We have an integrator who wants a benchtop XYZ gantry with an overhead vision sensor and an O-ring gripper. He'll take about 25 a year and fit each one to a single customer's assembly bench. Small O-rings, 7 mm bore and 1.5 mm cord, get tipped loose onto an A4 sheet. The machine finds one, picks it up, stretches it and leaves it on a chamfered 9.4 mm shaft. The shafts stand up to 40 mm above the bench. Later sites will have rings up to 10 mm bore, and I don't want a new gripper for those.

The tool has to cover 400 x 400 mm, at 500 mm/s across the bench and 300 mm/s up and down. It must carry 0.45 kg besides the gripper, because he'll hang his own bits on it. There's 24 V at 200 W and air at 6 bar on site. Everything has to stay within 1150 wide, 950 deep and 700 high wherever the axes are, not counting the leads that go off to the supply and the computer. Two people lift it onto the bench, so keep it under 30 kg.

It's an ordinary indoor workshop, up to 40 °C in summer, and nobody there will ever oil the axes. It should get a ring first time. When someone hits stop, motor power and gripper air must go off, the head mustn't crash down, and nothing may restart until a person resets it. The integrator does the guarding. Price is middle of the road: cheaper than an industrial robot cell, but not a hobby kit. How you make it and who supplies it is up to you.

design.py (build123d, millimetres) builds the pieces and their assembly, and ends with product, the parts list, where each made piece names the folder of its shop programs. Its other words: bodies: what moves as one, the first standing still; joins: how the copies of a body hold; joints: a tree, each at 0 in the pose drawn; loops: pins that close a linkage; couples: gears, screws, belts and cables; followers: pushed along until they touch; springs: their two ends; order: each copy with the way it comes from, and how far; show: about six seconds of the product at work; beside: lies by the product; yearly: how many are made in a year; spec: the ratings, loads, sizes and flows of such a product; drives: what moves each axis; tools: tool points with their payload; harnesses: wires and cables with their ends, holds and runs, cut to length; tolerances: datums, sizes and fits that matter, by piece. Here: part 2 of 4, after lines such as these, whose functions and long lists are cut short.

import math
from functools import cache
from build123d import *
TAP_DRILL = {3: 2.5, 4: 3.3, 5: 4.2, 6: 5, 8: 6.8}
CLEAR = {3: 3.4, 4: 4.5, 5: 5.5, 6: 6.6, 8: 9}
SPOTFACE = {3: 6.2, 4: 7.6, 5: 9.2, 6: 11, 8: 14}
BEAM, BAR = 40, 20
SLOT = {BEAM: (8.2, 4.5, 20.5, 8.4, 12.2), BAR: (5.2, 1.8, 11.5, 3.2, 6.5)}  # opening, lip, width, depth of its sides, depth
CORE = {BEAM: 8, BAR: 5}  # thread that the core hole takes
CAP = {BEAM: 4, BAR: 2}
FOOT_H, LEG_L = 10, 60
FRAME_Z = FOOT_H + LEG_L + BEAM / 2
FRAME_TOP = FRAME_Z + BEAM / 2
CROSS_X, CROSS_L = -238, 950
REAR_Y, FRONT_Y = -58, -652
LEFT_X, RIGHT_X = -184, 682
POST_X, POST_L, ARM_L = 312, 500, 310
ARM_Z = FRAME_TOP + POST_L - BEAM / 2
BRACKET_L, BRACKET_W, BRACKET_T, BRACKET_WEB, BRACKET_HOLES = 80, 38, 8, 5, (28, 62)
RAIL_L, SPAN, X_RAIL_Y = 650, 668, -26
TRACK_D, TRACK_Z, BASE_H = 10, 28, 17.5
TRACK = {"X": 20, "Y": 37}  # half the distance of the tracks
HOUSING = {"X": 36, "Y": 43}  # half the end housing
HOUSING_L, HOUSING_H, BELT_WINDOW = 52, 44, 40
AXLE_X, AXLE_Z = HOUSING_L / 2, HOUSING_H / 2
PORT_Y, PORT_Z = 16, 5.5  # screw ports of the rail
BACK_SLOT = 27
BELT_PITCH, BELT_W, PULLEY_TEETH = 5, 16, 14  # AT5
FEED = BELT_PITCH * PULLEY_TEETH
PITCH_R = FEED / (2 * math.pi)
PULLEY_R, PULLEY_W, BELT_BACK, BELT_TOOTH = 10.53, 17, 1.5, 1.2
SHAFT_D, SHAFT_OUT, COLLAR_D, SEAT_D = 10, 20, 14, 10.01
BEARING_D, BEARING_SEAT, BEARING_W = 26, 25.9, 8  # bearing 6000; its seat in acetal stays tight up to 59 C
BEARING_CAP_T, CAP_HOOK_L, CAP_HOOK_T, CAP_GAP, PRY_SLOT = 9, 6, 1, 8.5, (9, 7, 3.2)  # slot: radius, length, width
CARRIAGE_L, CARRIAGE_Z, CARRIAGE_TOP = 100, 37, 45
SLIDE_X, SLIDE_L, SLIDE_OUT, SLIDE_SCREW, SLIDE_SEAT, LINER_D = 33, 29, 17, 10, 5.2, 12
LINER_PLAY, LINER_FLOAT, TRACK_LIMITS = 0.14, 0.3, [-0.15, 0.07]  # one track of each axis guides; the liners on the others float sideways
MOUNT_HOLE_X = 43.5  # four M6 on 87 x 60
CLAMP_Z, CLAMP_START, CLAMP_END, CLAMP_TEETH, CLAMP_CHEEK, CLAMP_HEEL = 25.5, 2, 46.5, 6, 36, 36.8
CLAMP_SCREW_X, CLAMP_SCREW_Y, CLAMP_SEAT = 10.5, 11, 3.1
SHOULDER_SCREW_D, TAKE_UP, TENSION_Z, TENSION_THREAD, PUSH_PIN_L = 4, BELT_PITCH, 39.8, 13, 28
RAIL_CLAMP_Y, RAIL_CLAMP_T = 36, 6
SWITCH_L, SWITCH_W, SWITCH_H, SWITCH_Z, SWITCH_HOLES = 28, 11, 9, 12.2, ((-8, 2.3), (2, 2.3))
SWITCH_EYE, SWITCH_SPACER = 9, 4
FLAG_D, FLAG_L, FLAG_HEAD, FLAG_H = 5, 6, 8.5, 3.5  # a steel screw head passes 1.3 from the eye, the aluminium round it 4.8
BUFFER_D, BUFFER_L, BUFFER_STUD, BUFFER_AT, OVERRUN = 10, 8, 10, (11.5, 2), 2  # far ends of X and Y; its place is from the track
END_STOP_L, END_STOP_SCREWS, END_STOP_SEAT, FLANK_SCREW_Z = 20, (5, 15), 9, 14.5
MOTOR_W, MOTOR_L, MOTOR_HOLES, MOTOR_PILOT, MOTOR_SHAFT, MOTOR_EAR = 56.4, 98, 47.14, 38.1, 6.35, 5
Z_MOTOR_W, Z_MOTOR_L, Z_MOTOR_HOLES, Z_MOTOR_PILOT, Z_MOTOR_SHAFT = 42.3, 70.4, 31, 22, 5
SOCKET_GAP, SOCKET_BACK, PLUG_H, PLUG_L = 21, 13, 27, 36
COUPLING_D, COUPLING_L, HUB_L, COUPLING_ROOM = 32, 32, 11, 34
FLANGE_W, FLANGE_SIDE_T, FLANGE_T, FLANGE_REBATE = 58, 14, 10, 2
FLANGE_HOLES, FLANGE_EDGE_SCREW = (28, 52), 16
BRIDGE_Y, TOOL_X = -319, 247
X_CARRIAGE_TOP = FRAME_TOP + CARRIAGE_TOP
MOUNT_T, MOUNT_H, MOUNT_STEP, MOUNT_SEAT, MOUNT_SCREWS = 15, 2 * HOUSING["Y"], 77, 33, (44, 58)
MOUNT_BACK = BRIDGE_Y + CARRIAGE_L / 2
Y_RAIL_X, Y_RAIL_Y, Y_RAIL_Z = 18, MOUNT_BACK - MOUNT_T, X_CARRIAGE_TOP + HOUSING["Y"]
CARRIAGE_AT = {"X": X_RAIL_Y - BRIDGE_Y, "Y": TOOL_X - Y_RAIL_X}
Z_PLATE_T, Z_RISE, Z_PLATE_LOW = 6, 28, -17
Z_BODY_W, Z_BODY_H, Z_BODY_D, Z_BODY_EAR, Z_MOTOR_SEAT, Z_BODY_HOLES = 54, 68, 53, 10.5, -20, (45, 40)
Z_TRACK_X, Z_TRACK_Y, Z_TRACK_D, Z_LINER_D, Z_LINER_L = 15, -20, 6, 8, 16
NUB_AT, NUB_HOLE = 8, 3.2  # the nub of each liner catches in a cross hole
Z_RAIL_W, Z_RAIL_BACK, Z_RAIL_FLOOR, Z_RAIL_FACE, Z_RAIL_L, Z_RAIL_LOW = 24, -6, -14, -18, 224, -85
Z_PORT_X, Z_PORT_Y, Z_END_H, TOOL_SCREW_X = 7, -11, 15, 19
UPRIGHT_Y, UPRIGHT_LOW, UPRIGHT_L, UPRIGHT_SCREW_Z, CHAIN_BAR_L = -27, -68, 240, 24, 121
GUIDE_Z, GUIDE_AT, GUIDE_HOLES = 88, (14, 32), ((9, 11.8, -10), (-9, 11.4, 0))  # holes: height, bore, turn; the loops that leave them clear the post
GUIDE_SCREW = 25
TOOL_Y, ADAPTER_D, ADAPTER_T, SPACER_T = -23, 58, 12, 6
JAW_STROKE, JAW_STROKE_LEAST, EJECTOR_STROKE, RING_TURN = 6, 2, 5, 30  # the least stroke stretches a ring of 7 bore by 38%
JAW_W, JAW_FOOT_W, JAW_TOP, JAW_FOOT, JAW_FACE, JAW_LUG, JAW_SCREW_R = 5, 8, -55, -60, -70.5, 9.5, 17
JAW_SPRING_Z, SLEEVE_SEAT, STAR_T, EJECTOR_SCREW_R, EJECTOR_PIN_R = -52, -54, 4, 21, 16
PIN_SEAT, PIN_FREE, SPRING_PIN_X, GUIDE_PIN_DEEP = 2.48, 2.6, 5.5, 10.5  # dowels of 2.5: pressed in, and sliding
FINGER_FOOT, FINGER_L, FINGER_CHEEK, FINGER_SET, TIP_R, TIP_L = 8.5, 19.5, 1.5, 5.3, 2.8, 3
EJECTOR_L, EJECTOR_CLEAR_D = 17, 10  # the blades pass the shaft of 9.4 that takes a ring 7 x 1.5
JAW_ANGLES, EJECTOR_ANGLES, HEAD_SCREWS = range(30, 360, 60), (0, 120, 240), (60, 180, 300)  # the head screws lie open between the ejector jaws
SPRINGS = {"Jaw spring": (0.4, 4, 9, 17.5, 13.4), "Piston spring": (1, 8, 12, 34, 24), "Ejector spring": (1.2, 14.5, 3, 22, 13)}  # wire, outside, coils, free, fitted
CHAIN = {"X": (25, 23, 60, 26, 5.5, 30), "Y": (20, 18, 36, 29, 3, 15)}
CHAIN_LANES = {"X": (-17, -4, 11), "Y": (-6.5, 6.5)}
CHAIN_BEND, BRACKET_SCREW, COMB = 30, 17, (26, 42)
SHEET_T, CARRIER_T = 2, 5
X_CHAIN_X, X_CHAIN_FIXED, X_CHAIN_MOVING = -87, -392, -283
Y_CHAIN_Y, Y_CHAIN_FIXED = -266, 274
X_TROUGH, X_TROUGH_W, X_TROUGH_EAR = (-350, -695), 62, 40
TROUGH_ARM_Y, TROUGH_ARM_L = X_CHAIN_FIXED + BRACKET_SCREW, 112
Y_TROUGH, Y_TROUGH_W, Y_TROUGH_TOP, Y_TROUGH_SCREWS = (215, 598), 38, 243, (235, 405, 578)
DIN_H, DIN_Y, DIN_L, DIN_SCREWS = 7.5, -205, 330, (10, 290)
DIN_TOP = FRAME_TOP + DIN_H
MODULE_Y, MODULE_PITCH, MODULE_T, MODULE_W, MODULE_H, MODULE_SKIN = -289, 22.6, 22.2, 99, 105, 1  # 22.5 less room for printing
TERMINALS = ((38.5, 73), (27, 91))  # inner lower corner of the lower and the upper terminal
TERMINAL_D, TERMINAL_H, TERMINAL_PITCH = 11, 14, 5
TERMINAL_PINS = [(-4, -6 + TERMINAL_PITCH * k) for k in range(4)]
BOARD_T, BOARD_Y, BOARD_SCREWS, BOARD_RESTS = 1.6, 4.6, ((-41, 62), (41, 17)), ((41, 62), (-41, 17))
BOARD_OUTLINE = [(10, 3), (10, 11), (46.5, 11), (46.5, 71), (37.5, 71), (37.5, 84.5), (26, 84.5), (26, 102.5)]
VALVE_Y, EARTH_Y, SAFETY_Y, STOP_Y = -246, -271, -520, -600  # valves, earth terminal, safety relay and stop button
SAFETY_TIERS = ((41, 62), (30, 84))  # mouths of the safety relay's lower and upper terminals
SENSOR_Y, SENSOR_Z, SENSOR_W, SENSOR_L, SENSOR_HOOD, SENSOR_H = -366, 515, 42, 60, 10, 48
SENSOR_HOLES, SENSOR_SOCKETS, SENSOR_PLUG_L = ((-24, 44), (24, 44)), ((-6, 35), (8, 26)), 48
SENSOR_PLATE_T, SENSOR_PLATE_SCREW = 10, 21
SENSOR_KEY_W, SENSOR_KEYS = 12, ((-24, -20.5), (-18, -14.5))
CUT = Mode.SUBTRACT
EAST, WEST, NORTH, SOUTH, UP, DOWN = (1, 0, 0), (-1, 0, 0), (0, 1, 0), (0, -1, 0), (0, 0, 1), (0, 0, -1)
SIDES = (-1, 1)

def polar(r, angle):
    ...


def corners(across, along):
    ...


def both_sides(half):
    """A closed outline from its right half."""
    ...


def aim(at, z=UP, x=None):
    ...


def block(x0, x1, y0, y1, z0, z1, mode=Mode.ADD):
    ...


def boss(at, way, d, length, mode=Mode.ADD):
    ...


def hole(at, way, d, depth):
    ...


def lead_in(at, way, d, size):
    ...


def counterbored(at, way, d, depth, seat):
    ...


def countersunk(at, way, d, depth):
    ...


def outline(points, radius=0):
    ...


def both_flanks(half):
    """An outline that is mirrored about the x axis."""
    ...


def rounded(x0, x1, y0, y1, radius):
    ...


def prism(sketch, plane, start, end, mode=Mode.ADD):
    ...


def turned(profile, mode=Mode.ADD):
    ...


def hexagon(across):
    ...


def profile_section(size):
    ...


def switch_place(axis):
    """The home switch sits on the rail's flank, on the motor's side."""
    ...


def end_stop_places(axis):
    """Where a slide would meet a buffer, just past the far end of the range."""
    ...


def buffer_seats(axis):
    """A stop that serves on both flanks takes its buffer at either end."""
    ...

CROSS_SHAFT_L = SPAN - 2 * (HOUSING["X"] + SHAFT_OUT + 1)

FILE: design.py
def make_finger():
    """Origin on the tool axis at the jaw's face; two cheeks straddle the jaw, and it is pushed in until its slot ends on the screw."""
    with BuildPart() as finger:
        prism(both_flanks([(24, 4), (11, 4), (6, 1)]), Plane.XY, -FINGER_FOOT, 0)
        for side in SIDES:
            block(11, 24, side * (JAW_W / 2 + 0.04), side * 4, 0, FINGER_CHEEK)
        for outer, end in ((6, TIP_L - FINGER_L), (TIP_R, -FINGER_L)):  # closed, the six tips are 6 across
            prism(both_flanks([(outer, 1), (2.2, 1), (1, 0.3)]), Plane.XY, end, -EJECTOR_STROKE)
        with BuildSketch():
            with Locations((JAW_SCREW_R - (CLEAR[3] - 3 + FINGER_SET) / 2, 0)):
                SlotCenterToCenter(FINGER_SET, CLEAR[3])
        extrude(amount=-FINGER_FOOT, mode=CUT)
    return finger.part


def make_ejector_star():
    arm = [(0, 1.5), (12, 1.5), (15.5, 3.5), (24.5, 3.5)]
    with BuildPart() as star:
        with BuildSketch():
            Circle(5)
            with PolarLocations(0, len(EJECTOR_ANGLES)):
                add(both_flanks(arm[::-1]))
        extrude(amount=STAR_T, dir=DOWN)
        countersunk((0, 0, -STAR_T), UP, 3, STAR_T)
        for angle in EJECTOR_ANGLES:
            hole((*polar(EJECTOR_SCREW_R, angle), 0), DOWN, 3, STAR_T)
            hole((*polar(EJECTOR_PIN_R, angle), 0), DOWN, PIN_SEAT, STAR_T)
    return star.part


def make_ejector_jaw():
    """A change part on one screw: for a larger ring, its blade is cut back to pass that ring's shaft."""
    with BuildPart() as jaw:
        prism(both_flanks([(25.2, 4.2), (16, 4.2), (11, 1.2), (EJECTOR_CLEAR_D / 2, 1.2)]), Plane.XY, -EJECTOR_L, 0)
        counterbored((EJECTOR_SCREW_R, 0, -EJECTOR_L), UP, 3, EJECTOR_L, 12.5)
        hole((EJECTOR_PIN_R, 0, 0), DOWN, PIN_FREE, 3)
    return jaw.part


def coil_spring(name):
    wire, outside, _, _, fitted = SPRINGS[name]
    with BuildPart() as spring:
        boss((0, 0, 0), UP, outside, fitted)
        hole((0, 0, 0), UP, outside - 2 * wire, fitted)
    return spring.part


def make_jaw_spring():
    return coil_spring("Jaw spring")


def make_piston_spring():
    return coil_spring("Piston spring")


def make_ejector_spring():
    return coil_spring("Ejector spring")


# ---------------------------------------------------------------- what carries the chains

def make_chain_upright():
    with BuildPart() as upright:
        extrude(profile_section(BAR), amount=UPRIGHT_L)
        hole((0, 0, UPRIGHT_L), DOWN, 5, 14)
        for side in SIDES:
            counterbored((BAR / 2, 0, side * UPRIGHT_SCREW_Z - UPRIGHT_LOW), WEST, 4, BAR, SLOT[BAR][4])
    return upright.part


def make_chain_bar():
    with BuildPart() as bar:
        extrude(profile_section(BAR), amount=CHAIN_BAR_L)
        counterbored((0, BAR / 2, BAR / 2), SOUTH, 5, BAR, SLOT[BAR][4])
    return bar.part


def make_cable_guide():
    """Origin on the upright's axis; it grips the hoses above and the cables below"""
    with BuildPart() as guide:
        block(BAR / 2, BAR / 2 + 3, -7, 10, -GUIDE_SCREW - 6, GUIDE_SCREW + 6)
        with Locations(GUIDE_AT):
            block(-4, 4, -GUIDE_AT[1], 11, -19, 19)
        for z, d, turn in GUIDE_HOLES:
            with Locations(Pos(*GUIDE_AT, z) * Rot(0, 0, turn)):
                hole((-15, 0, 0), EAST, d, 30)
        for side in SIDES:
            hole((BAR / 2, 0, side * GUIDE_SCREW), EAST, CLEAR[5], 3)
    return guide.part


def bent_angle(wide, high):
    """Section of a sheet with one bend; its outer corner is the origin."""
    with BuildSketch() as section:
        add(outline([(0, 0), (wide, 0), (wide, SHEET_T), (SHEET_T, SHEET_T), (SHEET_T, high), (0, high)]))
        fillet(section.vertices().sort_by_distance((SHEET_T, SHEET_T, 0))[0], SHEET_T)
        fillet(section.vertices().sort_by_distance((0, 0, 0))[0], 2 * SHEET_T)
    return section.sketch


X_TROUGH_L, X_TROUGH_MID, X_TROUGH_LIP = X_TROUGH[0] - X_TROUGH[1], X_TROUGH_W / 2 + 2 * SHEET_T, 16
X_TROUGH_SCREWS = [(FRONT_Y - X_TROUGH[1], X_TROUGH_MID + X_TROUGH_EAR + 22 * k) for k in range(2)]
X_CHAIN_HOLES = [(X_CHAIN_FIXED + BRACKET_SCREW - X_TROUGH[1], X_TROUGH_MID + side * CHAIN["X"][5] / 2) for side in SIDES]
X_TROUGH_TAB = (X_TROUGH_SCREWS[0][0] - BEAM / 2, X_TROUGH_SCREWS[0][0] + BEAM / 2, X_TROUGH_MID, X_TROUGH_SCREWS[1][1] + 10)


def make_x_chain_trough():
    with BuildPart() as trough:
        prism(bent_angle(X_TROUGH_MID + X_TROUGH_W / 2, X_TROUGH_LIP), Plane.YZ, 0, X_TROUGH_L)
        prism(rounded(*X_TROUGH_TAB, 3), Plane.XY, 0, SHEET_T)
        for x, y in X_TROUGH_SCREWS:
            hole((x, y, 0), UP, CLEAR[5], SHEET_T)
        for x, y in X_CHAIN_HOLES:
            hole((x, y, 0), UP, CLEAR[4], SHEET_T)
    return trough.part


Y_TROUGH_L, Y_TROUGH_LEG = Y_TROUGH[1] - Y_TROUGH[0], 27
Y_TROUGH_HOLES = [(Y_TROUGH[1] - x, Y_TROUGH_TOP - Y_RAIL_Z - BACK_SLOT) for x in Y_TROUGH_SCREWS]
Y_CHAIN_HOLES = [(Y_TROUGH[1] - Y_CHAIN_FIXED + BRACKET_SCREW, Y_CHAIN_Y - Y_RAIL_Y + side * CHAIN["Y"][5] / 2) for side in SIDES]


def make_y_chain_shelf():
    """Drawn upside down: the chain lies on z = 0."""
    with BuildPart() as shelf:
        prism(bent_angle(Y_TROUGH_W, Y_TROUGH_LEG), Plane.YZ, 0, Y_TROUGH_L)
        for x, z in Y_TROUGH_HOLES:
            hole((x, 0, z), NORTH, CLEAR[5], SHEET_T)
        for x, y in Y_CHAIN_HOLES:
            hole((x, y, 0), UP, CLEAR[4], SHEET_T)
    return shelf.part


CARRIER_TAPS = [(X_CHAIN_X + side * CHAIN["X"][5] / 2, X_CHAIN_MOVING + BRACKET_SCREW - MOUNT_BACK) for side in SIDES]


def make_chain_carrier():
    """It lies on the left bridge mount and takes the X chain's moving end"""
    with BuildPart() as carrier:
        prism(outline([(-118, -7), (-30, -7), (-30, -14), (22, -14), (22, 20), (11, 40), (11, 100), (-11, 100), (-11, 40), (-31, 20), (-118, 20)], 2), Plane.XY, 0, CARRIER_T)
        for side in SIDES:
            hole((side * 14, -MOUNT_T / 2, 0), UP, CLEAR[4], CARRIER_T)
        for x, y in CARRIER_TAPS:
            hole((x, y, 0), UP, 4, CARRIER_T)
    return carrier.part


# ---------------------------------------------------------------- control modules

def module_outline(inset=0):
    """Origin in the middle of the top-hat rail's face."""
    half, shoulder, neck = MODULE_W / 2 - inset, TERMINALS[0][1] + TERMINAL_H - inset, TERMINALS[1][0] + TERMINAL_D - inset
    return outline(both_sides([(23 + inset, 8 + inset), (23 + inset, inset - 4), (half, inset - 4), (half, shoulder), (neck, shoulder), (neck, MODULE_H - inset)]))


def rail_hooks(y0, y1):
    """Two feet on the top-hat rail and two springy hooks round its edges; their catches are square, so no pull lifts them off."""
    for side in SIDES:
        block(side * 13.5, side * 15.5, y0, y1, 0, 8)
        prism(outline([(side * x, z) for x, z in [(17.6, 8), (17.6, -1.1), (16.7, -1.1), (16.7, -2), (18, -4), (19.1, -4), (19.1, 8)]]), Plane.XZ, -y1, -y0)


def make_module_case():
    back, inside = MODULE_T / 2, MODULE_T / 2 - MODULE_SKIN
    with BuildPart() as case:
        prism(module_outline(), Plane.XZ, -back, inside)
        prism(module_outline(1.6), Plane.XZ, -inside, inside, CUT)
        rail_hooks(-inside, back)
        prism(outline([(18, -4), (18, -6.5), (MODULE_W / 2 + 5, -6.5), (MODULE_W / 2 + 5, -4.8), (19.1, -4.8), (19.1, -4)]), Plane.XZ, -5, 5)
        block(MODULE_W / 2 + 0.5, MODULE_W / 2 + 2.5, -2.5, 2.5, -7, -4, CUT)  # a screwdriver in this tab draws the hook back
        block(-12.5, 12.5, -back, inside, 0, 12, CUT)  # bus connector
        block(-16, 0, -5, 3, MODULE_H - 3, MODULE_H, CUT)  # window of lamp and button
        for side in SIDES:
            for x, z in TERMINALS:
                block(side * (x - 0.2), side * (x + TERMINAL_D + 0.2), -back, inside, z - 0.2, z + TERMINAL_H + 1, CUT)
            for k in range(7):  # vents
                block(side * 46, side * 50, -7, 1, 24 + 5 * k, 26 + 5 * k, CUT)
        for x, z in BOARD_SCREWS + BOARD_RESTS:
            boss((x, BOARD_Y, z), NORTH, 9, inside - BOARD_Y)
        for x, z in BOARD_SCREWS:
            counterbored((x, back, z), SOUTH, 3, back - BOARD_Y, 3.5)
        for x, z in BOARD_RESTS:
            hole((x, BOARD_Y, z), NORTH, 3.6, 4)
    return case.part


def make_module_lid():
    inside, board = MODULE_T / 2 - MODULE_SKIN, BOARD_Y - BOARD_T
    with BuildPart() as lid:
        prism(module_outline(), Plane.XZ, inside, MODULE_T / 2)
        for x, z in BOARD_SCREWS + BOARD_RESTS:
            boss((x, board, z), SOUTH, 6.5, inside + board)
        for x, z in BOARD_SCREWS:
            hole((x, board, z), SOUTH, 2.3, 10)
        for x, z in BOARD_RESTS:
            boss((x, board, z), NORTH, 2.8, 4.5)
    return lid.part


def module_board():
    with BuildPart() as board:
        prism(outline(both_sides(BOARD_OUTLINE), 1), Plane.XY, 0, BOARD_T)
        for x, y in BOARD_SCREWS + BOARD_RESTS:
            hole((x, y, 0), UP, 3.2, BOARD_T)
        with Locations(*[(side * (x + dx), y + dy, 0) for side in SIDES for x, y in TERMINALS for dx, dy in TERMINAL_PINS]):
            hole((0, 0, 0), UP, 1.3, BOARD_T)
    return board.part


def make_supply_board():
    return module_board()


def make_stepper_drive_board():
    return module_board()


def make_io_board():
    return module_board()


# ---------------------------------------------------------------- bought parts

def make_screw(standard, d, length):
    key = {3: 2.5, 4: 3, 5: 4, 6: 5, 8: 6}.get(d)
    with BuildPart() as screw:
        boss((0, 0, 0), DOWN, d, length)
        if standard == "ISO4762":
            boss((0, 0, 0), UP, {3: 5.5, 4: 7, 5: 8.5, 6: 10, 8: 13}[d], d)
            prism(hexagon(key), Plane.XY, 0.45 * d, d, CUT)
        elif standard == "ISO10642":
            turned([(0, 0), (1.12 * d, 0), (d / 2, -0.62 * d), (0, -0.62 * d)])
            prism(hexagon({3: 2, 4: 2.5, 5: 3}[d]), Plane.XY, -0.4 * d, 0, CUT)
        elif standard == "ISO7380":
            turned([(0, 0), (0.95 * d, 0), (0.95 * d, 0.08 * d), (0.75 * d, 0.35 * d), (0.4 * d, 0.55 * d), (0, 0.55 * d)])
            prism(hexagon(key - 1), Plane.XY, 0.15 * d, d, CUT)
        elif standard == "ISO4017":
            prism(hexagon(13), Plane.XY, 0, 5.3)
        elif standard == "ISO4026":
            prism(hexagon(d / 2), Plane.XY, -0.4 * d, 0, CUT)
        else:
            turned([(0, 0), (2.75, 0), (2.75, 1.4), (1.8, 2.4), (0, 2.4)])
            block(-1.4, 1.4, -0.3, 0.3, 1, 3, CUT)
            block(-0.3, 0.3, -1.4, 1.4, 1, 3, CUT)
    return screw.part


def make_flag_screw():
    with BuildPart() as screw:
        boss((0, 0, 0), DOWN, FLAG_D, FLAG_L)
        boss((0, 0, 0), UP, FLAG_HEAD, FLAG_H)
        prism(hexagon(3), Plane.XY, 0.8, FLAG_H, CUT)
    return screw.part


def make_shoulder_screw():
    """Origin at the foot of its shoulder."""
    with BuildPart() as screw:
        boss((0, 0, 0), DOWN, 3, 7)
        boss((0, 0, 0), UP, SHOULDER_SCREW_D, 6)
        boss((0, 0, 6), UP, 7, 3)
        prism(hexagon(2), Plane.XY, 7, 9, CUT)
    return screw.part


def make_buffer():
    with BuildPart() as buffer:
        boss((0, 0, 0), UP, BUFFER_D, BUFFER_L)
        fillet(buffer.edges().sort_by(Axis.Z)[-1], 1)
        boss((0, 0, 0), DOWN, 4, BUFFER_STUD)
    return buffer.part


def make_angle_bracket():
    half = BRACKET_W / 2
    with BuildPart() as bracket:
        prism(outline([(0, 0), (BRACKET_L, 0), (BRACKET_L, BRACKET_T), (BRACKET_T, BRACKET_L), (0, BRACKET_L)]), Plane.XY, -half, half)
        prism(rounded(BRACKET_T, 2 * BRACKET_L, BRACKET_T, 2 * BRACKET_L, 8), Plane.XY, -half, half - BRACKET_WEB, CUT)
        for at in BRACKET_HOLES:
            hole((at, 0, 0), NORTH, CLEAR[8], BRACKET_T)
            hole((0, at, 0), EAST, CLEAR[8], BRACKET_T)
    return bracket.part


def make_ring(bore, outside, width):
    """Washers, the rings of a ball bearing, the layers of a roll."""
    with BuildPart() as ring:
        boss((0, 0, 0), UP, outside, width)
        hole((0, 0, 0), UP, bore, width)
    return ring.part


def make_lock_nut():
    with BuildPart() as nut:
        prism(hexagon(7), Plane.XY, 0, 3.2)
        boss((0, 0, 0), UP, 6.6, 5)
        hole((0, 0, 0), UP, 4, 5)
    return nut.part


def make_dowel(d, length):
    with BuildPart() as dowel:
        boss((0, 0, 0), UP, d, length)
        chamfer(dowel.edges().filter_by(GeomType.CIRCLE), d / 10)
    return dowel.part


def make_o_ring(bore, cord=1.5):
    with BuildPart() as ring:
        Torus((bore + cord) / 2, cord / 2)
    return ring.part


NUT = {BEAM: (16, 13.5, 6.4, 4), BAR: (12, 8, 3.5, 2)}  # length, width, thickness, upright edge


def make_slot_nut(size, d):
    """The profile's face lies on z = 0, and its groove runs along x."""
    (opening, lip, *_), (length, width, thick, edge) = SLOT[size], NUT[size]
    with BuildPart() as nut:
        prism(outline(both_sides([(opening / 2 - 0.2, 1 - lip), (opening / 2 - 0.2, -lip), (width / 2, -lip), (width / 2, -lip - edge), (width / 2 - thick + edge, -lip - thick)])), Plane.YZ, -length / 2, length / 2)
        hole((0, 0, 0), DOWN, d, lip + thick)
    return nut.part


def make_end_cap(size):
    with BuildPart() as cap:
        prism(rounded(-size / 2, size / 2, -size / 2, size / 2, size / 10), Plane.XY, 0, CAP[size])
        chamfer(cap.edges().group_by(Axis.Z)[-1], CAP[size] / 4)
        boss((0, 0, 0), DOWN, TAP_DRILL[CORE[size]] + 0.04, size / 5)
    return cap.part


def make_foot():
    with BuildPart() as foot:
        turned([(0, 0), (17, 0), (19, FOOT_H), (4, FOOT_H), (4, FOOT_H + 15), (0, FOOT_H + 15)])
    return foot.part


def make_liner(side_play):
    half, bore = SLIDE_L / 2, TRACK_D + LINER_PLAY
    with BuildPart() as liner:
        boss((-half, 0, 0), EAST, LINER_D, SLIDE_L)
        for side in SIDES:
            boss((side * half, 0, 0), (side, 0, 0), LINER_D + 0.8, 1)
            lead_in((side * (half + 1), 0, 0), (-side, 0, 0), bore - 0.2, 0.8)
        with BuildSketch(Plane.YZ):
            SlotCenterToCenter(2 * side_play, bore) if side_play else Circle(bore / 2)
        extrude(amount=SLIDE_L, both=True, mode=CUT)
        block(-SLIDE_L, SLIDE_L, -10, -1, -10, 1, CUT)
    return liner.part


def make_z_liner(side_play):
    bore = Z_TRACK_D + LINER_PLAY
    with BuildPart() as liner:
        boss((0, 0, 0), DOWN, Z_LINER_D, Z_LINER_L)
        boss((0, 0, -NUB_AT), EAST, NUB_HOLE - 0.2, Z_LINER_D / 2 + 0.5)
        boss((0, 0, 0), UP, Z_LINER_D + 2, 1)
        lead_in((0, 0, 1), DOWN, bore - 0.2, 0.8)
        with BuildSketch():
            SlotCenterToCenter(2 * side_play, bore) if side_play else Circle(bore / 2)
        extrude(amount=Z_LINER_L, both=True, mode=CUT)
        block(-10, -2, -10, 10, -Z_LINER_L, 1, CUT)
    return liner.part


BELT_RUN = RAIL_L + HOUSING_L
BELT_L = 2 * BELT_RUN + FEED


def first_tooth(axis):
    """How far along the belt, from the top of the drive pulley, a tooth lies in the clamp."""
    return AXLE_X + CARRIAGE_AT[axis] + CLAMP_START


def belt_point(s, r):
    """The point s along the belt, r from the line of the pulleys' axes."""
    s %= BELT_L
    back, s = divmod(s, BELT_L / 2)
    turn = max(s - BELT_RUN, 0) / PITCH_R
    x, z = min(s, BELT_RUN) + r * math.sin(turn), r * math.cos(turn)
    return (BELT_RUN - x - AXLE_X, AXLE_Z - z) if back else (x - AXLE_X, AXLE_Z + z)


def belt_tooth(s):
    """AT5: 2.5 wide at its tip, on the pulleys too."""
    before, after = (Vector(belt_point(s + side * 1.8, PULLEY_R + 0.02)) for side in SIDES)
    tip, across = Vector(belt_point(s, PULLEY_R - BELT_TOOTH + 0.05)), (after - before).normalized() * 1.25
    return [before, tip - across, tip + across, after]


def make_belt(axis):
    inside = [point for k in range(round(BELT_L / BELT_PITCH)) for point in belt_tooth(first_tooth(axis) + BELT_PITCH * k)]
    with BuildPart() as belt:
        with BuildSketch(mode=Mode.PRIVATE) as back:
            with Locations((RAIL_L / 2, AXLE_Z)):
                SlotCenterToCenter(BELT_RUN, 2 * (PULLEY_R + BELT_BACK))
        prism(Face(back.sketch.wire(), [Wire.make_polygon(inside)]), Plane.XZ, -BELT_W / 2, BELT_W / 2)
    return belt.part


def sector(r0, r1, a0, a1):
    with BuildSketch() as face:
        with BuildLine():
            ThreePointArc(polar(r1, a0), polar(r1, (a0 + a1) / 2), polar(r1, a1))
            Polyline(polar(r1, a1), polar(r0, a1), polar(r0, a0), polar(r1, a0))
        make_face()
    return face.sketch


HUB_SCREW = (10, 4, HUB_L / 2)


def make_coupling_hub(bore):
    with BuildPart() as hub:
        boss((0, 0, 0), UP, COUPLING_D, HUB_L)
        for angle in (60, 180, 300):
            prism(sector(9, COUPLING_D / 2 - 0.1, angle - 19, angle + 19), Plane.XY, HUB_L, COUPLING_L - HUB_L - 1)
        hole((0, 0, 0), UP, bore, HUB_L)
        block(0, COUPLING_D, -0.5, 0.5, 0, HUB_L, CUT)
        hole(HUB_SCREW, NORTH, SPOTFACE[4], 15)
        hole(HUB_SCREW, SOUTH, CLEAR[4], 4)
        hole(HUB_SCREW, SOUTH, 4, 20)
    return hub.part


def make_coupling_spider():
    with BuildPart() as spider:
        boss((0, 0, HUB_L), UP, 16.5, COUPLING_L - 2 * HUB_L)
        for angle in range(30, 360, 60):
            prism(sector(7, COUPLING_D / 2 - 0.3, angle - 11, angle + 11), Plane.XY, HUB_L, COUPLING_L - HUB_L)
        hole((0, 0, 0), UP, SHAFT_D + 1, COUPLING_L)
    return spider.part


def motor_sockets(width, length):
    return [aim((side * SOCKET_GAP / 2, width / 2, length - SOCKET_BACK), NORTH, DOWN) for side in SIDES]


def motor_details(width, length, seams):
    """Seams of the shell, screws of the rear cover and the two M12 sockets."""
    for z in seams:
        with BuildSketch(mode=Mode.PRIVATE) as seam:
            Rectangle(width + 2, width + 2)
            Rectangle(width - 0.6, width - 0.6, mode=CUT)
        prism(seam.sketch, Plane.XY, z, z + 0.5, CUT)
    for x, y in corners(width - 9, width / 2):
        hole((x, y, length), DOWN, 5.5, 0.6)
    with Locations(*motor_sockets(width, length)):
        boss((0, 0, 0), UP, 12, 14)


def make_large_motor():
    """Origin on the flange's face; the shaft points to -z."""
    half = MOTOR_W / 2
    with BuildPart() as motor:
        prism(rounded(-half, half, -half, half, 3), Plane.XY, 0, MOTOR_L)
        boss((0, 0, 0), DOWN, MOTOR_PILOT, 1.6)
        for x, y in corners(MOTOR_HOLES, MOTOR_HOLES):
            i, j = math.copysign(1, x), math.copysign(1, y)
            prism(rounded(x - 4.6 * i, x + 15 * i, y - 4.6 * j, y + 15 * j, 4.5), Plane.XY, MOTOR_EAR, 68 if y > 0 else MOTOR_L, CUT)
            hole((x, y, 0), UP, 5, MOTOR_EAR)
        motor_details(MOTOR_W, MOTOR_L, (12, 64, MOTOR_L - 3))
        hole((0, 0, -2), UP, MOTOR_SHAFT + 0.1, 14)
        hole((0, 0, 10), UP, 36.1, 50)
    return motor.part


def make_large_rotor():
    with BuildPart() as rotor:
        boss((0, 0, -20.6), UP, MOTOR_SHAFT, 35)
        boss((0, 0, 10.05), UP, 36, 49.9)
    return rotor.part


def make_small_motor():
    half = Z_MOTOR_W / 2
    with BuildPart() as motor:
        block(-half, half, -half, half, 0, 46)
        chamfer(motor.edges().filter_by(Axis.Z), 4)
        prism(rounded(-half, half, -half, half, 1.5), Plane.XY, 46, Z_MOTOR_L)
        boss((0, 0, 0), DOWN, Z_MOTOR_PILOT, 2)
        for x, y in corners(Z_MOTOR_HOLES, Z_MOTOR_HOLES):
            hole((x, y, 0), UP, 3, 4.5)
        motor_details(Z_MOTOR_W, Z_MOTOR_L, (8, 38, Z_MOTOR_L - 2.5))
        hole((0, 0, -2), UP, Z_MOTOR_SHAFT + 0.1, 12)
        hole((0, 0, 8), UP, 25.1, 32)
    return motor.part


def make_small_rotor():
    with BuildPart() as rotor:
        boss((0, 0, -24), UP, Z_MOTOR_SHAFT, 35)
        block(2, 3, -3, 3, -24, -6, CUT)
        boss((0, 0, 8.05), UP, 25, 31.9)
    return rotor.part


def make_plug_nut():
    with BuildPart() as nut:
        prism(hexagon(14), Plane.XY, 1, 5)
        boss((0, 0, 5), UP, 15, 11)
        hole((0, 0, 0), UP, 12, 14)
    return nut.part


def make_angled_plug():
    with BuildPart() as plug:
        boss((0, 0, 16), UP, 14.5, PLUG_H - 8.5)
        fillet(plug.edges().sort_by(Axis.Z)[-1], 2)
        boss((0, 0, PLUG_H), EAST, 11, 20)
        with Locations(aim((20, 0, PLUG_H), EAST)):
            Cone(5.5, 4.2, PLUG_L - 20, align=(Align.CENTER, Align.CENTER, Align.MIN))
    return plug.part


def make_straight_plug():
    with BuildPart() as plug:
        turned([(0, 16), (7.2, 16), (7.2, 32), (5.5, 36), (4.5, SENSOR_PLUG_L), (0, SENSOR_PLUG_L)])
    return plug.part


def make_home_switch():
    with BuildPart() as switch:
        prism(rounded(-SWITCH_L / 2, SWITCH_L / 2, -SWITCH_W / 2, SWITCH_W / 2, 1), Plane.XY, 0, SWITCH_H)
        for x, y in SWITCH_HOLES:
            hole((x, y, 0), UP, CLEAR[3], SWITCH_H)
        hole((SWITCH_EYE, SWITCH_W / 2, SWITCH_H / 2), SOUTH, 6, 0.1)
    return switch.part


FITTING_L = 17


def make_air_fitting():
    with BuildPart() as fitting:
        turned([(1.25, -4), (2.5, -4), (2.5, 0), (5, 0), (5, 14), (4, 14), (4, 15.5), (5, 15.5), (5, FITTING_L), (3.05, FITTING_L), (3.05, 3), (1.25, 3)])
    return fitting.part


def chain_cheeks(axis, x0, x1, eye=None, pin=None):
    """Side plates from x0 to x1, with outer cheeks round an eye and inner cheeks round a pin."""
    _, high, wide, *_ = CHAIN[axis]
    for side in SIDES:
        edge, inward = side * wide / 2, (0, -side, 0)
        block(x0, x1, edge, edge - side * 4.2, -high / 2, high / 2)
        if eye is not None:
            boss((eye, edge, 0), inward, high, 2)
            hole((eye, edge - side * 2, 0), inward, high + 0.6, 2.4)
            hole((eye, edge, 0), inward, 6.1, 2)
        if pin is not None:
            hole((pin, edge, 0), inward, high + 0.6, 2.1)
            boss((pin, edge - side * 2.1, 0), inward, high, 2.1)
            boss((pin, edge, 0), inward, 6, 3)


def make_chain_link(axis):
    pitch, high, wide, *_ = CHAIN[axis]
    with BuildPart() as link:
        for side in SIDES:
            block(pitch / 4, 3 * pitch / 4, 3 - wide / 2, wide / 2 - 3, side * high / 2, side * (high / 2 - 2))
        chain_cheeks(axis, high / 6, pitch - high / 6, eye=0, pin=pitch)
    return link.part


def make_chain_bracket(axis, moving):
    """Origin on its pivot; the chain goes on toward +x, and the cables are tied to the comb behind."""
    _, high, wide, _, floor, screws = CHAIN[axis]
    with BuildPart() as bracket:
        chain_cheeks(axis, -COMB[0], -high / 6, **{"eye" if moving else "pin": 0})
        block(-COMB[0], -high / 2 - 0.5, -wide / 2, wide / 2, -high / 2, floor - high / 2)
        for lane in CHAIN_LANES[axis]:
            block(-COMB[1], -COMB[0], lane - 2.5, lane + 2.5, floor - high / 2 - 1.5, floor - high / 2)
        for side in SIDES:
            countersunk((-BRACKET_SCREW, side * screws / 2, floor - high / 2), DOWN, 4, floor)
    return bracket.part


TIE_MOUNT_H = 5


def make_tie_mount():
    """Self-adhesive; the cable lies along x on its bridge."""
    with BuildPart() as mount:
        prism(rounded(-9.5, 9.5, -9.5, 9.5, 2), Plane.XY, 0, 1.5)
        block(-5, 5, -3, 3, 1.5, TIE_MOUNT_H)
        block(-3, 3, -3, 3, 1.5, TIE_MOUNT_H - 1.2, CUT)
    return mount.part


def make_din_rail():
    with BuildPart() as rail:
        prism(outline(both_sides([(13.5, -DIN_H), (13.5, -1), (17.5, -1), (17.5, 0), (12.5, 0), (12.5, 1 - DIN_H)])), Plane.XZ, 0, DIN_L)
        for y in DIN_SCREWS:
            hole((0, -y, -DIN_H), UP, CLEAR[5], 1)
    return rail.part


def make_bus_connector():
    with BuildPart() as bus:
        block(-12.5, 12.5, -4.5 * MODULE_PITCH, MODULE_PITCH / 2, 1 - DIN_H, 0)
        for k in range(5):
            y = BOARD_Y - k * MODULE_PITCH
            block(-12, 12, y - BOARD_T - 3, y + 3, 0, 9)
            block(-10.3, 10.3, y - BOARD_T, y, 2.5, 9, CUT)
    return bus.part


def make_board_terminal(side):
    """Four screw clamps across the module, with their solder pins at right angles."""
    with BuildPart() as terminal:
        block(0, side * TERMINAL_D, -9.9, 9.9, 0, TERMINAL_H)
        block(-side * 6.5, 0, -3, BOARD_Y - BOARD_T, TERMINAL_PINS[0][1] - 2, TERMINAL_PINS[-1][1] + 2)
        for k, (x, z) in enumerate(TERMINAL_PINS):
            y = (k - 1.5) * TERMINAL_PITCH
            boss((side * x, BOARD_Y - BOARD_T, z), NORTH, 1.1, 3)
            hole((side * 6, y, TERMINAL_H), DOWN, 3.6, 3)
            block(side * 6, side * TERMINAL_D, y - 1.7, y + 1.7, 3, 7, CUT)
    return terminal.part


def make_relay_socket():
    with BuildPart() as socket:
        prism(outline(both_sides([(39, 8), (39, 26), (28, 26), (28, 40), (16, 40), (16, 34)])), Plane.XZ, -7.9, 7.9)
        rail_hooks(-7.9, 7.9)
        for side, y in corners(2, 7):
            hole((side * 33.5, y, 26), DOWN, 5, 3)
            hole((side * 22, y, 40), DOWN, 5, 3)
    return socket.part


def make_relay():
    with BuildPart() as relay:
        prism(rounded(-14.5, 14.5, -6.3, 6.3, 1), Plane.XY, 34, 60)
    return relay.part


def make_relay_clip():
    with BuildPart() as clip:
        prism(outline([(14.5, 34), (16, 34), (16, 62), (0, 66), (-8, 74), (-14, 74), (-12, 60), (14.5, 60)]), Plane.XZ, -7, 7)
    return clip.part


def make_terminal_block():
    with BuildPart() as terminal:
        prism(outline(both_sides([(24, 8), (24, 30), (15, 34), (15, 44)])), Plane.XZ, -3, 3)
        rail_hooks(-3, 3)
        for side in SIDES:
            hole((side * 9, 0, 44), DOWN, 4.6, 8)
            hole((side * 24, 0, 22), (-side, 0, 0), 4, 6)
    return terminal.part


def make_safety_relay():
    (wide, low), (narrow, high) = SAFETY_TIERS
    with BuildPart() as relay:
        prism(outline(both_sides([(wide, 8), (wide, low + 9), (narrow, low + 9), (narrow, high + 9), (19, high + 9), (19, 100)])), Plane.XZ, -11.25, 11.25)
        rail_hooks(-11.25, 11.25)
        for side, y in corners(2, TERMINAL_PITCH) + corners(2, 3 * TERMINAL_PITCH):
            for x, z in SAFETY_TIERS:
                hole((side * (x - 5), y, z + 9), DOWN, 3.6, 3)
                block(side * (x - 5), side * x, y - 1.7, y + 1.7, z - 2, z + 2, CUT)
    return relay.part


VALVE_PORTS = [((-6, 18, 17), NORTH), ((6, 18, 17), NORTH), ((20, 0, 17), EAST)]  # two outlets and the supply


def make_valve_block():
    with BuildPart() as valves:
        block(-20, 20, -18, 18, 8, 26)
        rail_hooks(-18, 18)
        for side in SIDES:
            prism(rounded(side * 0.5, side * 15.5, -18, 14, 1.5), Plane.XY, 26, 44)
        for at, out in VALVE_PORTS:
            hole(at, -Vector(out), 5, 6)
    return valves.part


STOP_H, STOP_EARS, STOP_AT, RESET_AT, STOP_GLAND = 30, STOP_Y - FRONT_Y, -18, 24, (-BEAM / 2 - 10, 24, 15)


def make_stop_station():
    with BuildPart() as station:
        prism(rounded(-BEAM / 2, BEAM / 2, 7 - STOP_EARS, STOP_EARS - 7, 5), Plane.XY, 0, STOP_H)
        prism(rounded(-10, 10, -STOP_EARS - 7, STOP_EARS + 7, 4), Plane.XY, 0, 5)
        boss(STOP_GLAND, EAST, 14, 10)
        for y in (STOP_AT, RESET_AT):
            hole((0, y, STOP_H), DOWN, 22, 20)
        for side in SIDES:
            hole((0, side * STOP_EARS, 0), UP, CLEAR[5], 5)
    return station.part


def make_stop_button():
    with BuildPart() as button:
        turned([(0, -15), (11, -15), (11, 12), (20, 14), (20, 21), (14, 25), (0, 26)])
    return button.part


def make_reset_button():
    with BuildPart() as button:
        turned([(0, -15), (11, -15), (11, 0), (14, 0), (14, 7), (11.5, 7), (11.5, 6), (0, 6)])
    return button.part

def sensor_outline(grow):
    half = SENSOR_L / 2
    with BuildSketch() as side:
        with BuildLine():
            Polyline((-half, SENSOR_H + grow), (-half, SENSOR_HOOD), (half, SENSOR_HOOD), (half, SENSOR_H + grow))
            ThreePointArc((half, SENSOR_H + grow), (0, SENSOR_H + 6 + grow), (-half, SENSOR_H + grow))
        make_face()
    return side.sketch


def make_vision_sensor():
    """Origin in the middle of its window, which looks down."""
    half = SENSOR_W / 2
    with BuildPart() as sensor:
        prism(sensor_outline(0), Plane.YZ, -half, half)
        fillet(sensor.edges().filter_by(Axis.Z), 2.5)
        prism(outline([(22, 37), (-6, 37), (-26, 18), (22, 18)], 1), Plane.YZ, -half, 0.6 - half, CUT)
        for y, z in SENSOR_HOLES:
            hole((-half, y, z), EAST, CLEAR[4], SENSOR_W)
            hole((-half, y, z), EAST, 7.3, 6)
        for x, z in SENSOR_SOCKETS:
            boss((x, -SENSOR_L / 2, z), SOUTH, 12, 14)
    return sensor.part


def make_sensor_hood():
    with BuildPart() as hood:
        prism(rounded(0.5 - SENSOR_W / 2, SENSOR_W / 2 - 0.5, 0.5 - SENSOR_L / 2, SENSOR_L / 2 - 2, 2), Plane.XY, 0, SENSOR_HOOD)
        prism(rounded(-17, 17, -26, 24, 2), Plane.XY, 0, 2, CUT)
        hole((0, 0, 0), UP, 16, 6)
    return hood.part


def make_sensor_display():
    with BuildPart() as display:
        prism(sensor_outline(0.5), Plane.YZ, -8, 8)
        prism(sensor_outline(0), Plane.YZ, -9, 9, CUT)
        block(-9, 9, -26, 24, 0, 60, Mode.INTERSECT)
        for y0, y1 in SENSOR_KEYS:
            block(-SENSOR_KEY_W / 2, SENSOR_KEY_W / 2, y0, y1, 0, 60, CUT)
        with BuildSketch(Plane.YZ):  # window of the digits
            Rectangle(12, 120, align=(Align.MAX, Align.CENTER))
            add(sensor_outline(0.25), mode=CUT)
        extrude(amount=6.5, both=True, mode=CUT)
    return display.part


def make_sensor_key(k):
    with BuildPart() as key:
        prism(sensor_outline(1), Plane.YZ, -SENSOR_KEY_W / 2, SENSOR_KEY_W / 2)
        prism(sensor_outline(0), Plane.YZ, -9, 9, CUT)
        block(-9, 9, *SENSOR_KEYS[k], 0, 60, Mode.INTERSECT)
    return key.part


def make_paper():
    with BuildPart() as paper:
        block(-148.5, 148.5, -105, 105, 0, 0.2)  # A4
    return paper.part


# ---------------------------------------------------------------- where each copy sits, and how it gets there

PLACES, BODIES, JOINS, JOINTS, COUPLES, FOLLOWERS, LOOPS, COILS, NUTS = {}, {"frame": []}, [], [], [], [], [], [], {}


def toward(at, way=UP):
    plane = Plane(at)
    return [round(v, 6) + 0.0 for v in plane.x_dir * way[0] + plane.y_dir * way[1] + plane.z_dir * way[2]]


def spot(at, *shift):
    return [round(v, 3) + 0.0 for v in (at * Pos(*shift or (0, 0, 0))).position]


def fit(piece, places, body="frame", way=UP, travel=30, join=None):
    """Copies of a piece at their places, and the step that brings them from their own direction way."""
    places, copies = [places] if isinstance(places, Location) else places, []
    for at in places:
        PLACES.setdefault(piece, []).append(at)
        copies.append(f"{piece}-{len(PLACES[piece])}")
        if join:
            JOINS.append([copies[-1], *join])
    BODIES.setdefault(body, []).extend(copies)
    return {"put": copies, "from": toward(places[0], way), "travel": travel}


def last(piece):
    return f"{piece}-{len(PLACES[piece])}"


def together(*steps):
    return {**steps[0], "put": [copy for step in steps for copy in step["put"]]}


def in_place(step, how="threaded"):
    return {"put": step["put"], "in_place": how}


def sideways(step, at, move):
    """It is brought in from the side before its last straight move."""
    return {"put": step["put"], "path": [[v * step["travel"] for v in step["from"]], toward(at, move)]}


def aside(name, steps, way, travel):
    return [{"group": name, "steps": steps}, {"put": ["@" + name], "from": list(way), "travel": travel}]


SCREW_KINDS = {"Cap screw": "ISO4762", "Countersunk screw": "ISO10642", "Button screw": "ISO7380", "Hexagon bolt": "ISO4017", "Set screw": "ISO4026", "Tapping screw": "TAPPING"}
SCREW_KINDS |= {f"{kind} with thread lock": standard for kind, standard in SCREW_KINDS.items()}


def screw_sizes(piece):
    kind, size = piece.rsplit(" ", 1)
    return SCREW_KINDS[kind], *map(float, size.lstrip("M").split("x"))


def screws(piece, at, seats, out, body="frame"):
    return fit(piece, [at * aim(seat, out) for seat in seats], body, travel=screw_sizes(piece)[2] + 2)


def joint(name, kind, on, moves, at, axis, **more):
    JOINTS.append({"name": name, "type": kind, "on": on, "moves": moves, "at": spot(at), "axis": toward(at, axis), **more})


WORLD = Location()
X_AXES = {"left": aim((0, X_RAIL_Y, FRAME_TOP), UP, SOUTH), "right": aim((SPAN, X_RAIL_Y, FRAME_TOP), UP, SOUTH)}
Y_AXIS = aim((Y_RAIL_X, Y_RAIL_Y, Y_RAIL_Z), SOUTH, EAST)
Z_AXIS = Pos(TOOL_X, Y_RAIL_Y - CARRIAGE_TOP - Z_PLATE_T, Y_RAIL_Z + Z_RISE)
UPRIGHT = Z_AXIS * Pos((Z_BODY_W + BAR) / 2, UPRIGHT_Y, 0)
GRIPPER = Z_AXIS * Pos(0, TOOL_Y, Z_RAIL_LOW - Z_END_H - ADAPTER_T - SPACER_T)
SENSOR = Pos(POST_X - (BEAM + SENSOR_W) / 2 - SENSOR_PLATE_T, SENSOR_Y, SENSOR_Z)
MODULES = [Pos(LEFT_X, MODULE_Y - k * MODULE_PITCH, DIN_TOP) for k in range(5)]
SLOTTED = {"rear": aim((CROSS_X, REAR_Y, FRAME_Z), EAST, NORTH), "front": aim((CROSS_X, FRONT_Y, FRAME_Z), EAST, NORTH),
           "left": aim((LEFT_X, REAR_Y - BEAM / 2, FRAME_Z), SOUTH, EAST), "right": aim((RIGHT_X, REAR_Y - BEAM / 2, FRAME_Z), SOUTH, EAST),
           "post": Pos(POST_X, FRONT_Y, FRAME_TOP), "arm": aim((POST_X, FRONT_Y + BEAM / 2, ARM_Z), NORTH, EAST), "Y rail": Y_AXIS * aim((0, 0, 0), EAST),
           "trough arm": aim((LEFT_X + BEAM / 2, TROUGH_ARM_Y, FRAME_Z), EAST, NORTH),
           "upright": UPRIGHT * Pos(0, 0, UPRIGHT_LOW), "bar": UPRIGHT * aim((0, -BAR / 2, UPRIGHT_LOW + UPRIGHT_L + BAR / 2), NORTH, WEST)}


def slot_nuts(piece, host, at, points, out, body="frame"):
    """Nuts slide in from the first end of their profile, the farthest first."""
    along = Vector(toward(SLOTTED[host]))
    for point in points:
        far = (Vector(spot(at, *point)) - SLOTTED[host].position).dot(along)
        NUTS.setdefault(host, []).append(fit(piece, aim(spot(at, *point), toward(at, out), along), body, WEST, round(far + 15)))


def with_nuts(host):
    return sorted(NUTS[host], key=lambda step: -step["travel"])


def end_cap(host, profile, at, piece="End cap 40", body="frame"):
    return fit(piece, SLOTTED[host] * aim((0, 0, at), UP if at else DOWN, EAST), body, join=(last(profile), "press"))


def bracket(at, hosts):
    steps = [fit("Angle bracket", at, way=(0.707, 0.707, 0))]
    for host, along, out in zip(hosts, (EAST, NORTH), (NORTH, EAST)):
        points = [Vector(along) * far for far in BRACKET_HOLES]
        slot_nuts("Slot nut 8 M8", host, at, points, out)
        steps += [fit("Washer M8", [at * aim(p + Vector(out) * BRACKET_T, out) for p in points], travel=10),
                  screws("Hexagon bolt M8x20", at, [p + Vector(out) * (BRACKET_T + 1.6) for p in points], out)]
    return steps


def pulley_end(name, axis, at, base, piece, body, x, lean, open_sides):
    """A pulley shaft with its washers, bearings and caps. The first bearing is pressed onto the bare shaft, on its long end if it has one.
    That end stands on the anvil while a sleeve presses the second bearing home by both rings. The caps go in last."""
    middle = at * aim((x, 0, AXLE_Z), NORTH, (math.sin(lean), 0, math.cos(lean)))
    outward = lambda side, far: middle * aim((0, 0, side * far), (0, 0, side), EAST)
    shaft = [fit(piece, middle, body), *[fit("Belt washer", outward(side, PULLEY_W / 2), body, travel=55, join=(last(piece), "snap")) for side in SIDES]]
    first, housing, bearings, caps = min(open_sides, default=-1), last(f"{axis} end housing"), [], []
    for side in (first, -first):
        seat = outward(side, HOUSING[axis] - BEARING_CAP_T - BEARING_W)
        bearings.append(together(fit("Bearing inner ring", seat, body, travel=40, join=(last(piece), "press")), fit("Bearing outer ring", seat, base, join=(housing, "press"))))
        caps.append(fit("Open bearing cap" if side in open_sides else "Bearing cap", seat * Pos(0, 0, BEARING_W), base, join=(housing, "snap")))
    return [*aside(name, [*shaft, bearings[0]], toward(middle, (0, 0, first)), 110), bearings[1], *caps]


def belt_axis(name, axis, at, base, carriage, pulley, open_sides, flag=(0, 0)):
    """The slide that carries the flag runs on the track that guides."""
    plate, row = at * Pos(CARRIAGE_AT[axis], 0, 0), TRACK[axis] + SLIDE_SCREW
    rail, steps = fit(f"{axis} rail", at, base), []
    for i, j in reversed(corners(2, 2)):
        seat = plate * Pos(i * SLIDE_X, j * TRACK[axis], TRACK_Z) * Rot(0, 0, 180 * (j < 0))
        slide = [fit("Slide housing", seat, carriage), fit("Slide liner" if j == flag[1] else "Floating slide liner", seat, carriage, EAST, 35, (last("Slide housing"), "snap"))]
        if (i, j) == flag:
            slide.append(fit("Flag screw", seat * aim((0, SLIDE_SCREW, TRACK_Z - CARRIAGE_Z + FLAG_H), DOWN), carriage, travel=10))
        steps += aside("lined " + last("Slide housing"), slide, toward(at, WEST), CARRIAGE_AT[axis] + 60)
    ends = [(at, pulley, f"{axis} drive", -AXLE_X, -((BELT_L - first_tooth(axis)) % BELT_PITCH), open_sides),
            (at * Pos(RAIL_L, 0, 0) * Rot(0, 0, 180), f"{axis} idler pulley", f"{name} idler", RAIL_L + AXLE_X, (first_tooth(axis) - BELT_RUN) % BELT_PITCH, ())]
    for end, piece, body, x, phase, holes in ends:
        unit = f"{name} {piece.split()[-2]}"  # each end is built at the press, and goes onto the rail whole
        pressed = [fit(f"{axis} end housing", end, base), *pulley_end(f"{unit} shaft", axis, at, base, piece, body, x, phase / PITCH_R, holes)]
        steps += [*aside(f"{unit} end", pressed, toward(end, WEST), 30),
                  screws("Cap screw with thread lock M4x50", end, [(12 - HOUSING_L, side * PORT_Y, PORT_Z) for side in SIDES], WEST, base)]
    pin, pair = CLAMP_SCREW_X + SHOULDER_SCREW_D / 2, lambda x, z: [(x, side * CLAMP_SCREW_Y, z) for side in SIDES]
    steps += [fit("Belt clamp", [plate, plate * Rot(0, 0, 180)], carriage),
              in_place(fit(f"{axis} belt", at, base)),
              fit(f"{axis} carriage plate", plate, carriage),
              screws("Cap screw with thread lock M3x16", plate, pair(-CLAMP_SCREW_X, CARRIAGE_TOP - CLAMP_SEAT), UP, carriage),
              fit("Shoulder screw with thread lock", [plate * Pos(*seat) for seat in pair(CLAMP_SCREW_X, CLAMP_CHEEK)], carriage, travel=20),
              screws("Cap screw with thread lock M5x10", plate, [(x, y, CARRIAGE_TOP - SLIDE_SEAT) for x, y in corners(2 * SLIDE_X, 2 * row)], UP, carriage),
              fit(f"Dowel 3x{PUSH_PIN_L}", [plate * aim(tip, EAST) for tip in pair(pin, TENSION_Z)], carriage, travel=40),
              screws("Set screw with thread lock M4x6", plate, pair(pin + PUSH_PIN_L + 6, TENSION_Z), EAST, carriage) | {"travel": 15}]
    joint(f"{name} idler", "hinge", base, f"{name} idler", at * Pos(RAIL_L + AXLE_X, 0, AXLE_Z), NORTH)
    COUPLES.append({"follows": f"{name} idler", "drive": f"{axis} motor", "between": [last(f"{axis} idler pulley"), last(pulley)], "belt": last(f"{axis} belt")})
    return rail, steps


def coupling(at, body, shafts, far_bore=SHAFT_D):
    hubs = [(at, "Coupling hub 10"), (at * Pos(0, 0, COUPLING_L) * Rot(180, 0, 60), f"Coupling hub {far_bore}")]
    steps = [fit("Coupling spider", at, body)]
    for (hub, piece), shaft in zip(hubs, shafts):
        steps += [fit(piece, hub, body, DOWN, join=(shaft, "clamp")), screws("Cap screw M4x12", hub, [HUB_SCREW], NORTH, body)]
    return aside(f"coupling {len(PLACES['Coupling spider'])}", steps, toward(at), 25)


def home_switch(at, body, lift):
    spacers = [fit("Switch spacer", [at * Pos(x, y, 0) for x, y in SWITCH_HOLES], body, travel=10)] if lift else []
    return [*spacers, fit("Home switch", at * Pos(0, 0, lift), body, travel=15), screws(f"Cap screw M3x{16 + lift}", at, [(x, y, SWITCH_H + lift) for x, y in SWITCH_HOLES], UP, body)]


def plugs(piece, sockets, body):
    return [together(fit("Plug nut", at, body), fit(piece, at, body)) for at in sockets]


def end_stops(axis, at, base):
    steps = []
    for k, (place, seat) in enumerate(zip(end_stop_places(axis), buffer_seats(axis)), 1):
        stop = at * place
        steps += [*aside(f"{axis} stop {k}", [fit(f"{axis} end stop", stop, base), fit("Buffer", stop * seat, base, travel=12)], toward(stop, SOUTH), 20),
                  screws("Cap screw M3x16", stop, [(x, -END_STOP_SEAT, FLANK_SCREW_Z) for x in END_STOP_SCREWS], SOUTH, base)]
    return steps


def belt_drive(axis, at, side, base, pulley, clamp):
    """Flange, coupling, motor, home switch and end stops of a belt axis."""
    drive, seat, body = at * aim((-AXLE_X, 0, AXLE_Z), (0, side, 0), EAST), HOUSING[axis] + COUPLING_ROOM, f"{axis} drive"
    motor, back = drive * Pos(0, 0, seat + FLANGE_T), -AXLE_X - FLANGE_SIDE_T
    joint(f"{axis} motor", "hinge", base, body, at * Pos(-AXLE_X, 0, AXLE_Z), NORTH)
    # The second of the pair is no wheel, but the clamp that ties the belt to its carriage
    COUPLES.insert(0, {"follows": f"{axis} motor", "drive": axis, "ratio": 360 / FEED, "between": [last(pulley), clamp], "belt": f"{axis} belt-1"})
    return [*home_switch(at * switch_place(axis), base, SWITCH_SPACER if axis == "Y" else 0),
            *end_stops(axis, at, base),
            *coupling(drive * Pos(0, 0, HOUSING[axis] + 1), body, (last(pulley), f"Large motor rotor-{'XY'.index(axis) + 1}"), MOTOR_SHAFT),
            fit(f"{axis} flange side plate", drive, base, WEST), screws("Countersunk screw M4x25", drive, [(back, y, z) for y, z in corners(*FLANGE_HOLES)], WEST, base),
            fit("Flange motor plate", drive * Pos(0, 0, seat), base),
            screws("Countersunk screw M4x20", drive, [(back, s * FLANGE_EDGE_SCREW, seat + FLANGE_T / 2) for s in SIDES], WEST, base),
            together(fit("Large motor", motor, base), fit("Large motor rotor", motor, body)),
            *[sideways(screws("Cap screw M4x12", motor, [(s * MOTOR_HOLES / 2, row * MOTOR_HOLES / 2, MOTOR_EAR) for s in SIDES], UP, base), motor, (0, 60 * row, 0)) for row in SIDES],
            *plugs("Angled plug", [motor * socket for socket in motor_sockets(MOTOR_W, MOTOR_L)], base)]


def x_axes():
    left, right = X_AXES.values()
    left_rail, left_steps = belt_axis("left X", "X", left, "frame", "bridge", "Left drive pulley", SIDES, flag=(1, -1))
    right_rail, right_steps = belt_axis("right X", "X", right, "frame", "bridge", "Right drive pulley", (-1,))
    line = left * aim((-AXLE_X, 0, AXLE_Z), NORTH, EAST)
    steps = [*aside("left X axis", [left_rail, *left_steps, *belt_drive("X", left, -1, "frame", "Left drive pulley", "Belt clamp-1")], UP, 60),
             *coupling(line * Pos(0, 0, HOUSING["X"] + 6), "X drive", ("Left drive pulley-1", "Cross shaft-1")),
             fit("Cross shaft", line * Pos(0, 0, (SPAN - CROSS_SHAFT_L) / 2), "X drive"),
             *coupling(line * Pos(0, 0, SPAN - HOUSING["X"] - 6 - COUPLING_L), "X drive", ("Cross shaft-1", "Right drive pulley-1")),
             *aside("right X axis", [right_rail, *right_steps], EAST, 90)]
    return steps + rail_clamps(left)


def rail_clamps(at):
    steps = []
    for host, y in (("rear", REAR_Y), ("front", FRONT_Y)):
        for turn in (0, 180):
            clamp = at * Pos(X_RAIL_Y - y, 0, 0) * Rot(0, 0, turn)
            slot_nuts("Slot nut 8 M5", host, clamp, [(0, RAIL_CLAMP_Y, 0)], UP)
            steps += [fit("Rail clamp", clamp, way=NORTH, travel=15), screws("Cap screw M5x16", clamp, [(0, RAIL_CLAMP_Y, RAIL_CLAMP_T)], UP)]
    return steps


Y_SHELF = aim((Y_TROUGH[1], Y_RAIL_Y, Y_TROUGH_TOP), DOWN, WEST)
CARRIER = Pos(0, MOUNT_BACK, X_CARRIAGE_TOP + MOUNT_H)


def bridge():
    steps, from_behind = [], []
    for piece, x, inward in (("Left bridge mount", 0, 1), ("Right bridge mount", SPAN, -1)):
        at = Pos(x, MOUNT_BACK, X_CARRIAGE_TOP)
        holes = [(inward * far, 0, HOUSING["Y"] + side * BACK_SLOT) for far in MOUNT_SCREWS for side in SIDES]
        slot_nuts("Slot nut 5 M5", "Y rail", at * Pos(0, -MOUNT_T, 0), holes, NORTH, "bridge")
        steps += [fit(piece, at, "bridge"), screws("Cap screw M6x40", at, [(side * (TRACK["X"] + SLIDE_SCREW), MOUNT_HOLE_X - CARRIAGE_L / 2, MOUNT_SEAT) for side in SIDES], UP, "bridge") | {"travel": 100}]
        from_behind.append(screws("Cap screw M5x20", at, holes, NORTH, "bridge"))
    slot_nuts("Slot nut 5 M5", "Y rail", Y_SHELF, [(x, 0, z) for x, z in Y_TROUGH_HOLES], NORTH, "bridge")
    rail, unit = belt_axis("Y", "Y", Y_AXIS, "bridge", "Y carriage", "Y drive pulley", (1,), flag=(-1, 1))
    return [*steps, fit("Chain carrier", CARRIER, "bridge"), screws("Cap screw with thread lock M4x12", CARRIER, [(side * 14, -MOUNT_T / 2, CARRIER_T) for side in SIDES], UP, "bridge"),
            *aside("Y axis", [rail, *with_nuts("Y rail"), *unit, *belt_drive("Y", Y_AXIS, 1, "bridge", "Y drive pulley", last("Belt clamp"))], SOUTH, 100), *from_behind,
            fit("Y chain shelf", Y_SHELF, "bridge", NORTH), screws("Button screw with thread lock M5x8", Y_SHELF, [(x, SHEET_T, z) for x, z in Y_TROUGH_HOLES], NORTH, "bridge")]


def spring(piece, at, fixed, moving, **more):
    step = fit(piece, at, fixed, **more)
    COILS.append({"copy": last(piece), "from": [fixed, spot(at)], "to": [moving, spot(at, 0, 0, SPRINGS[piece][4])]})
    return step
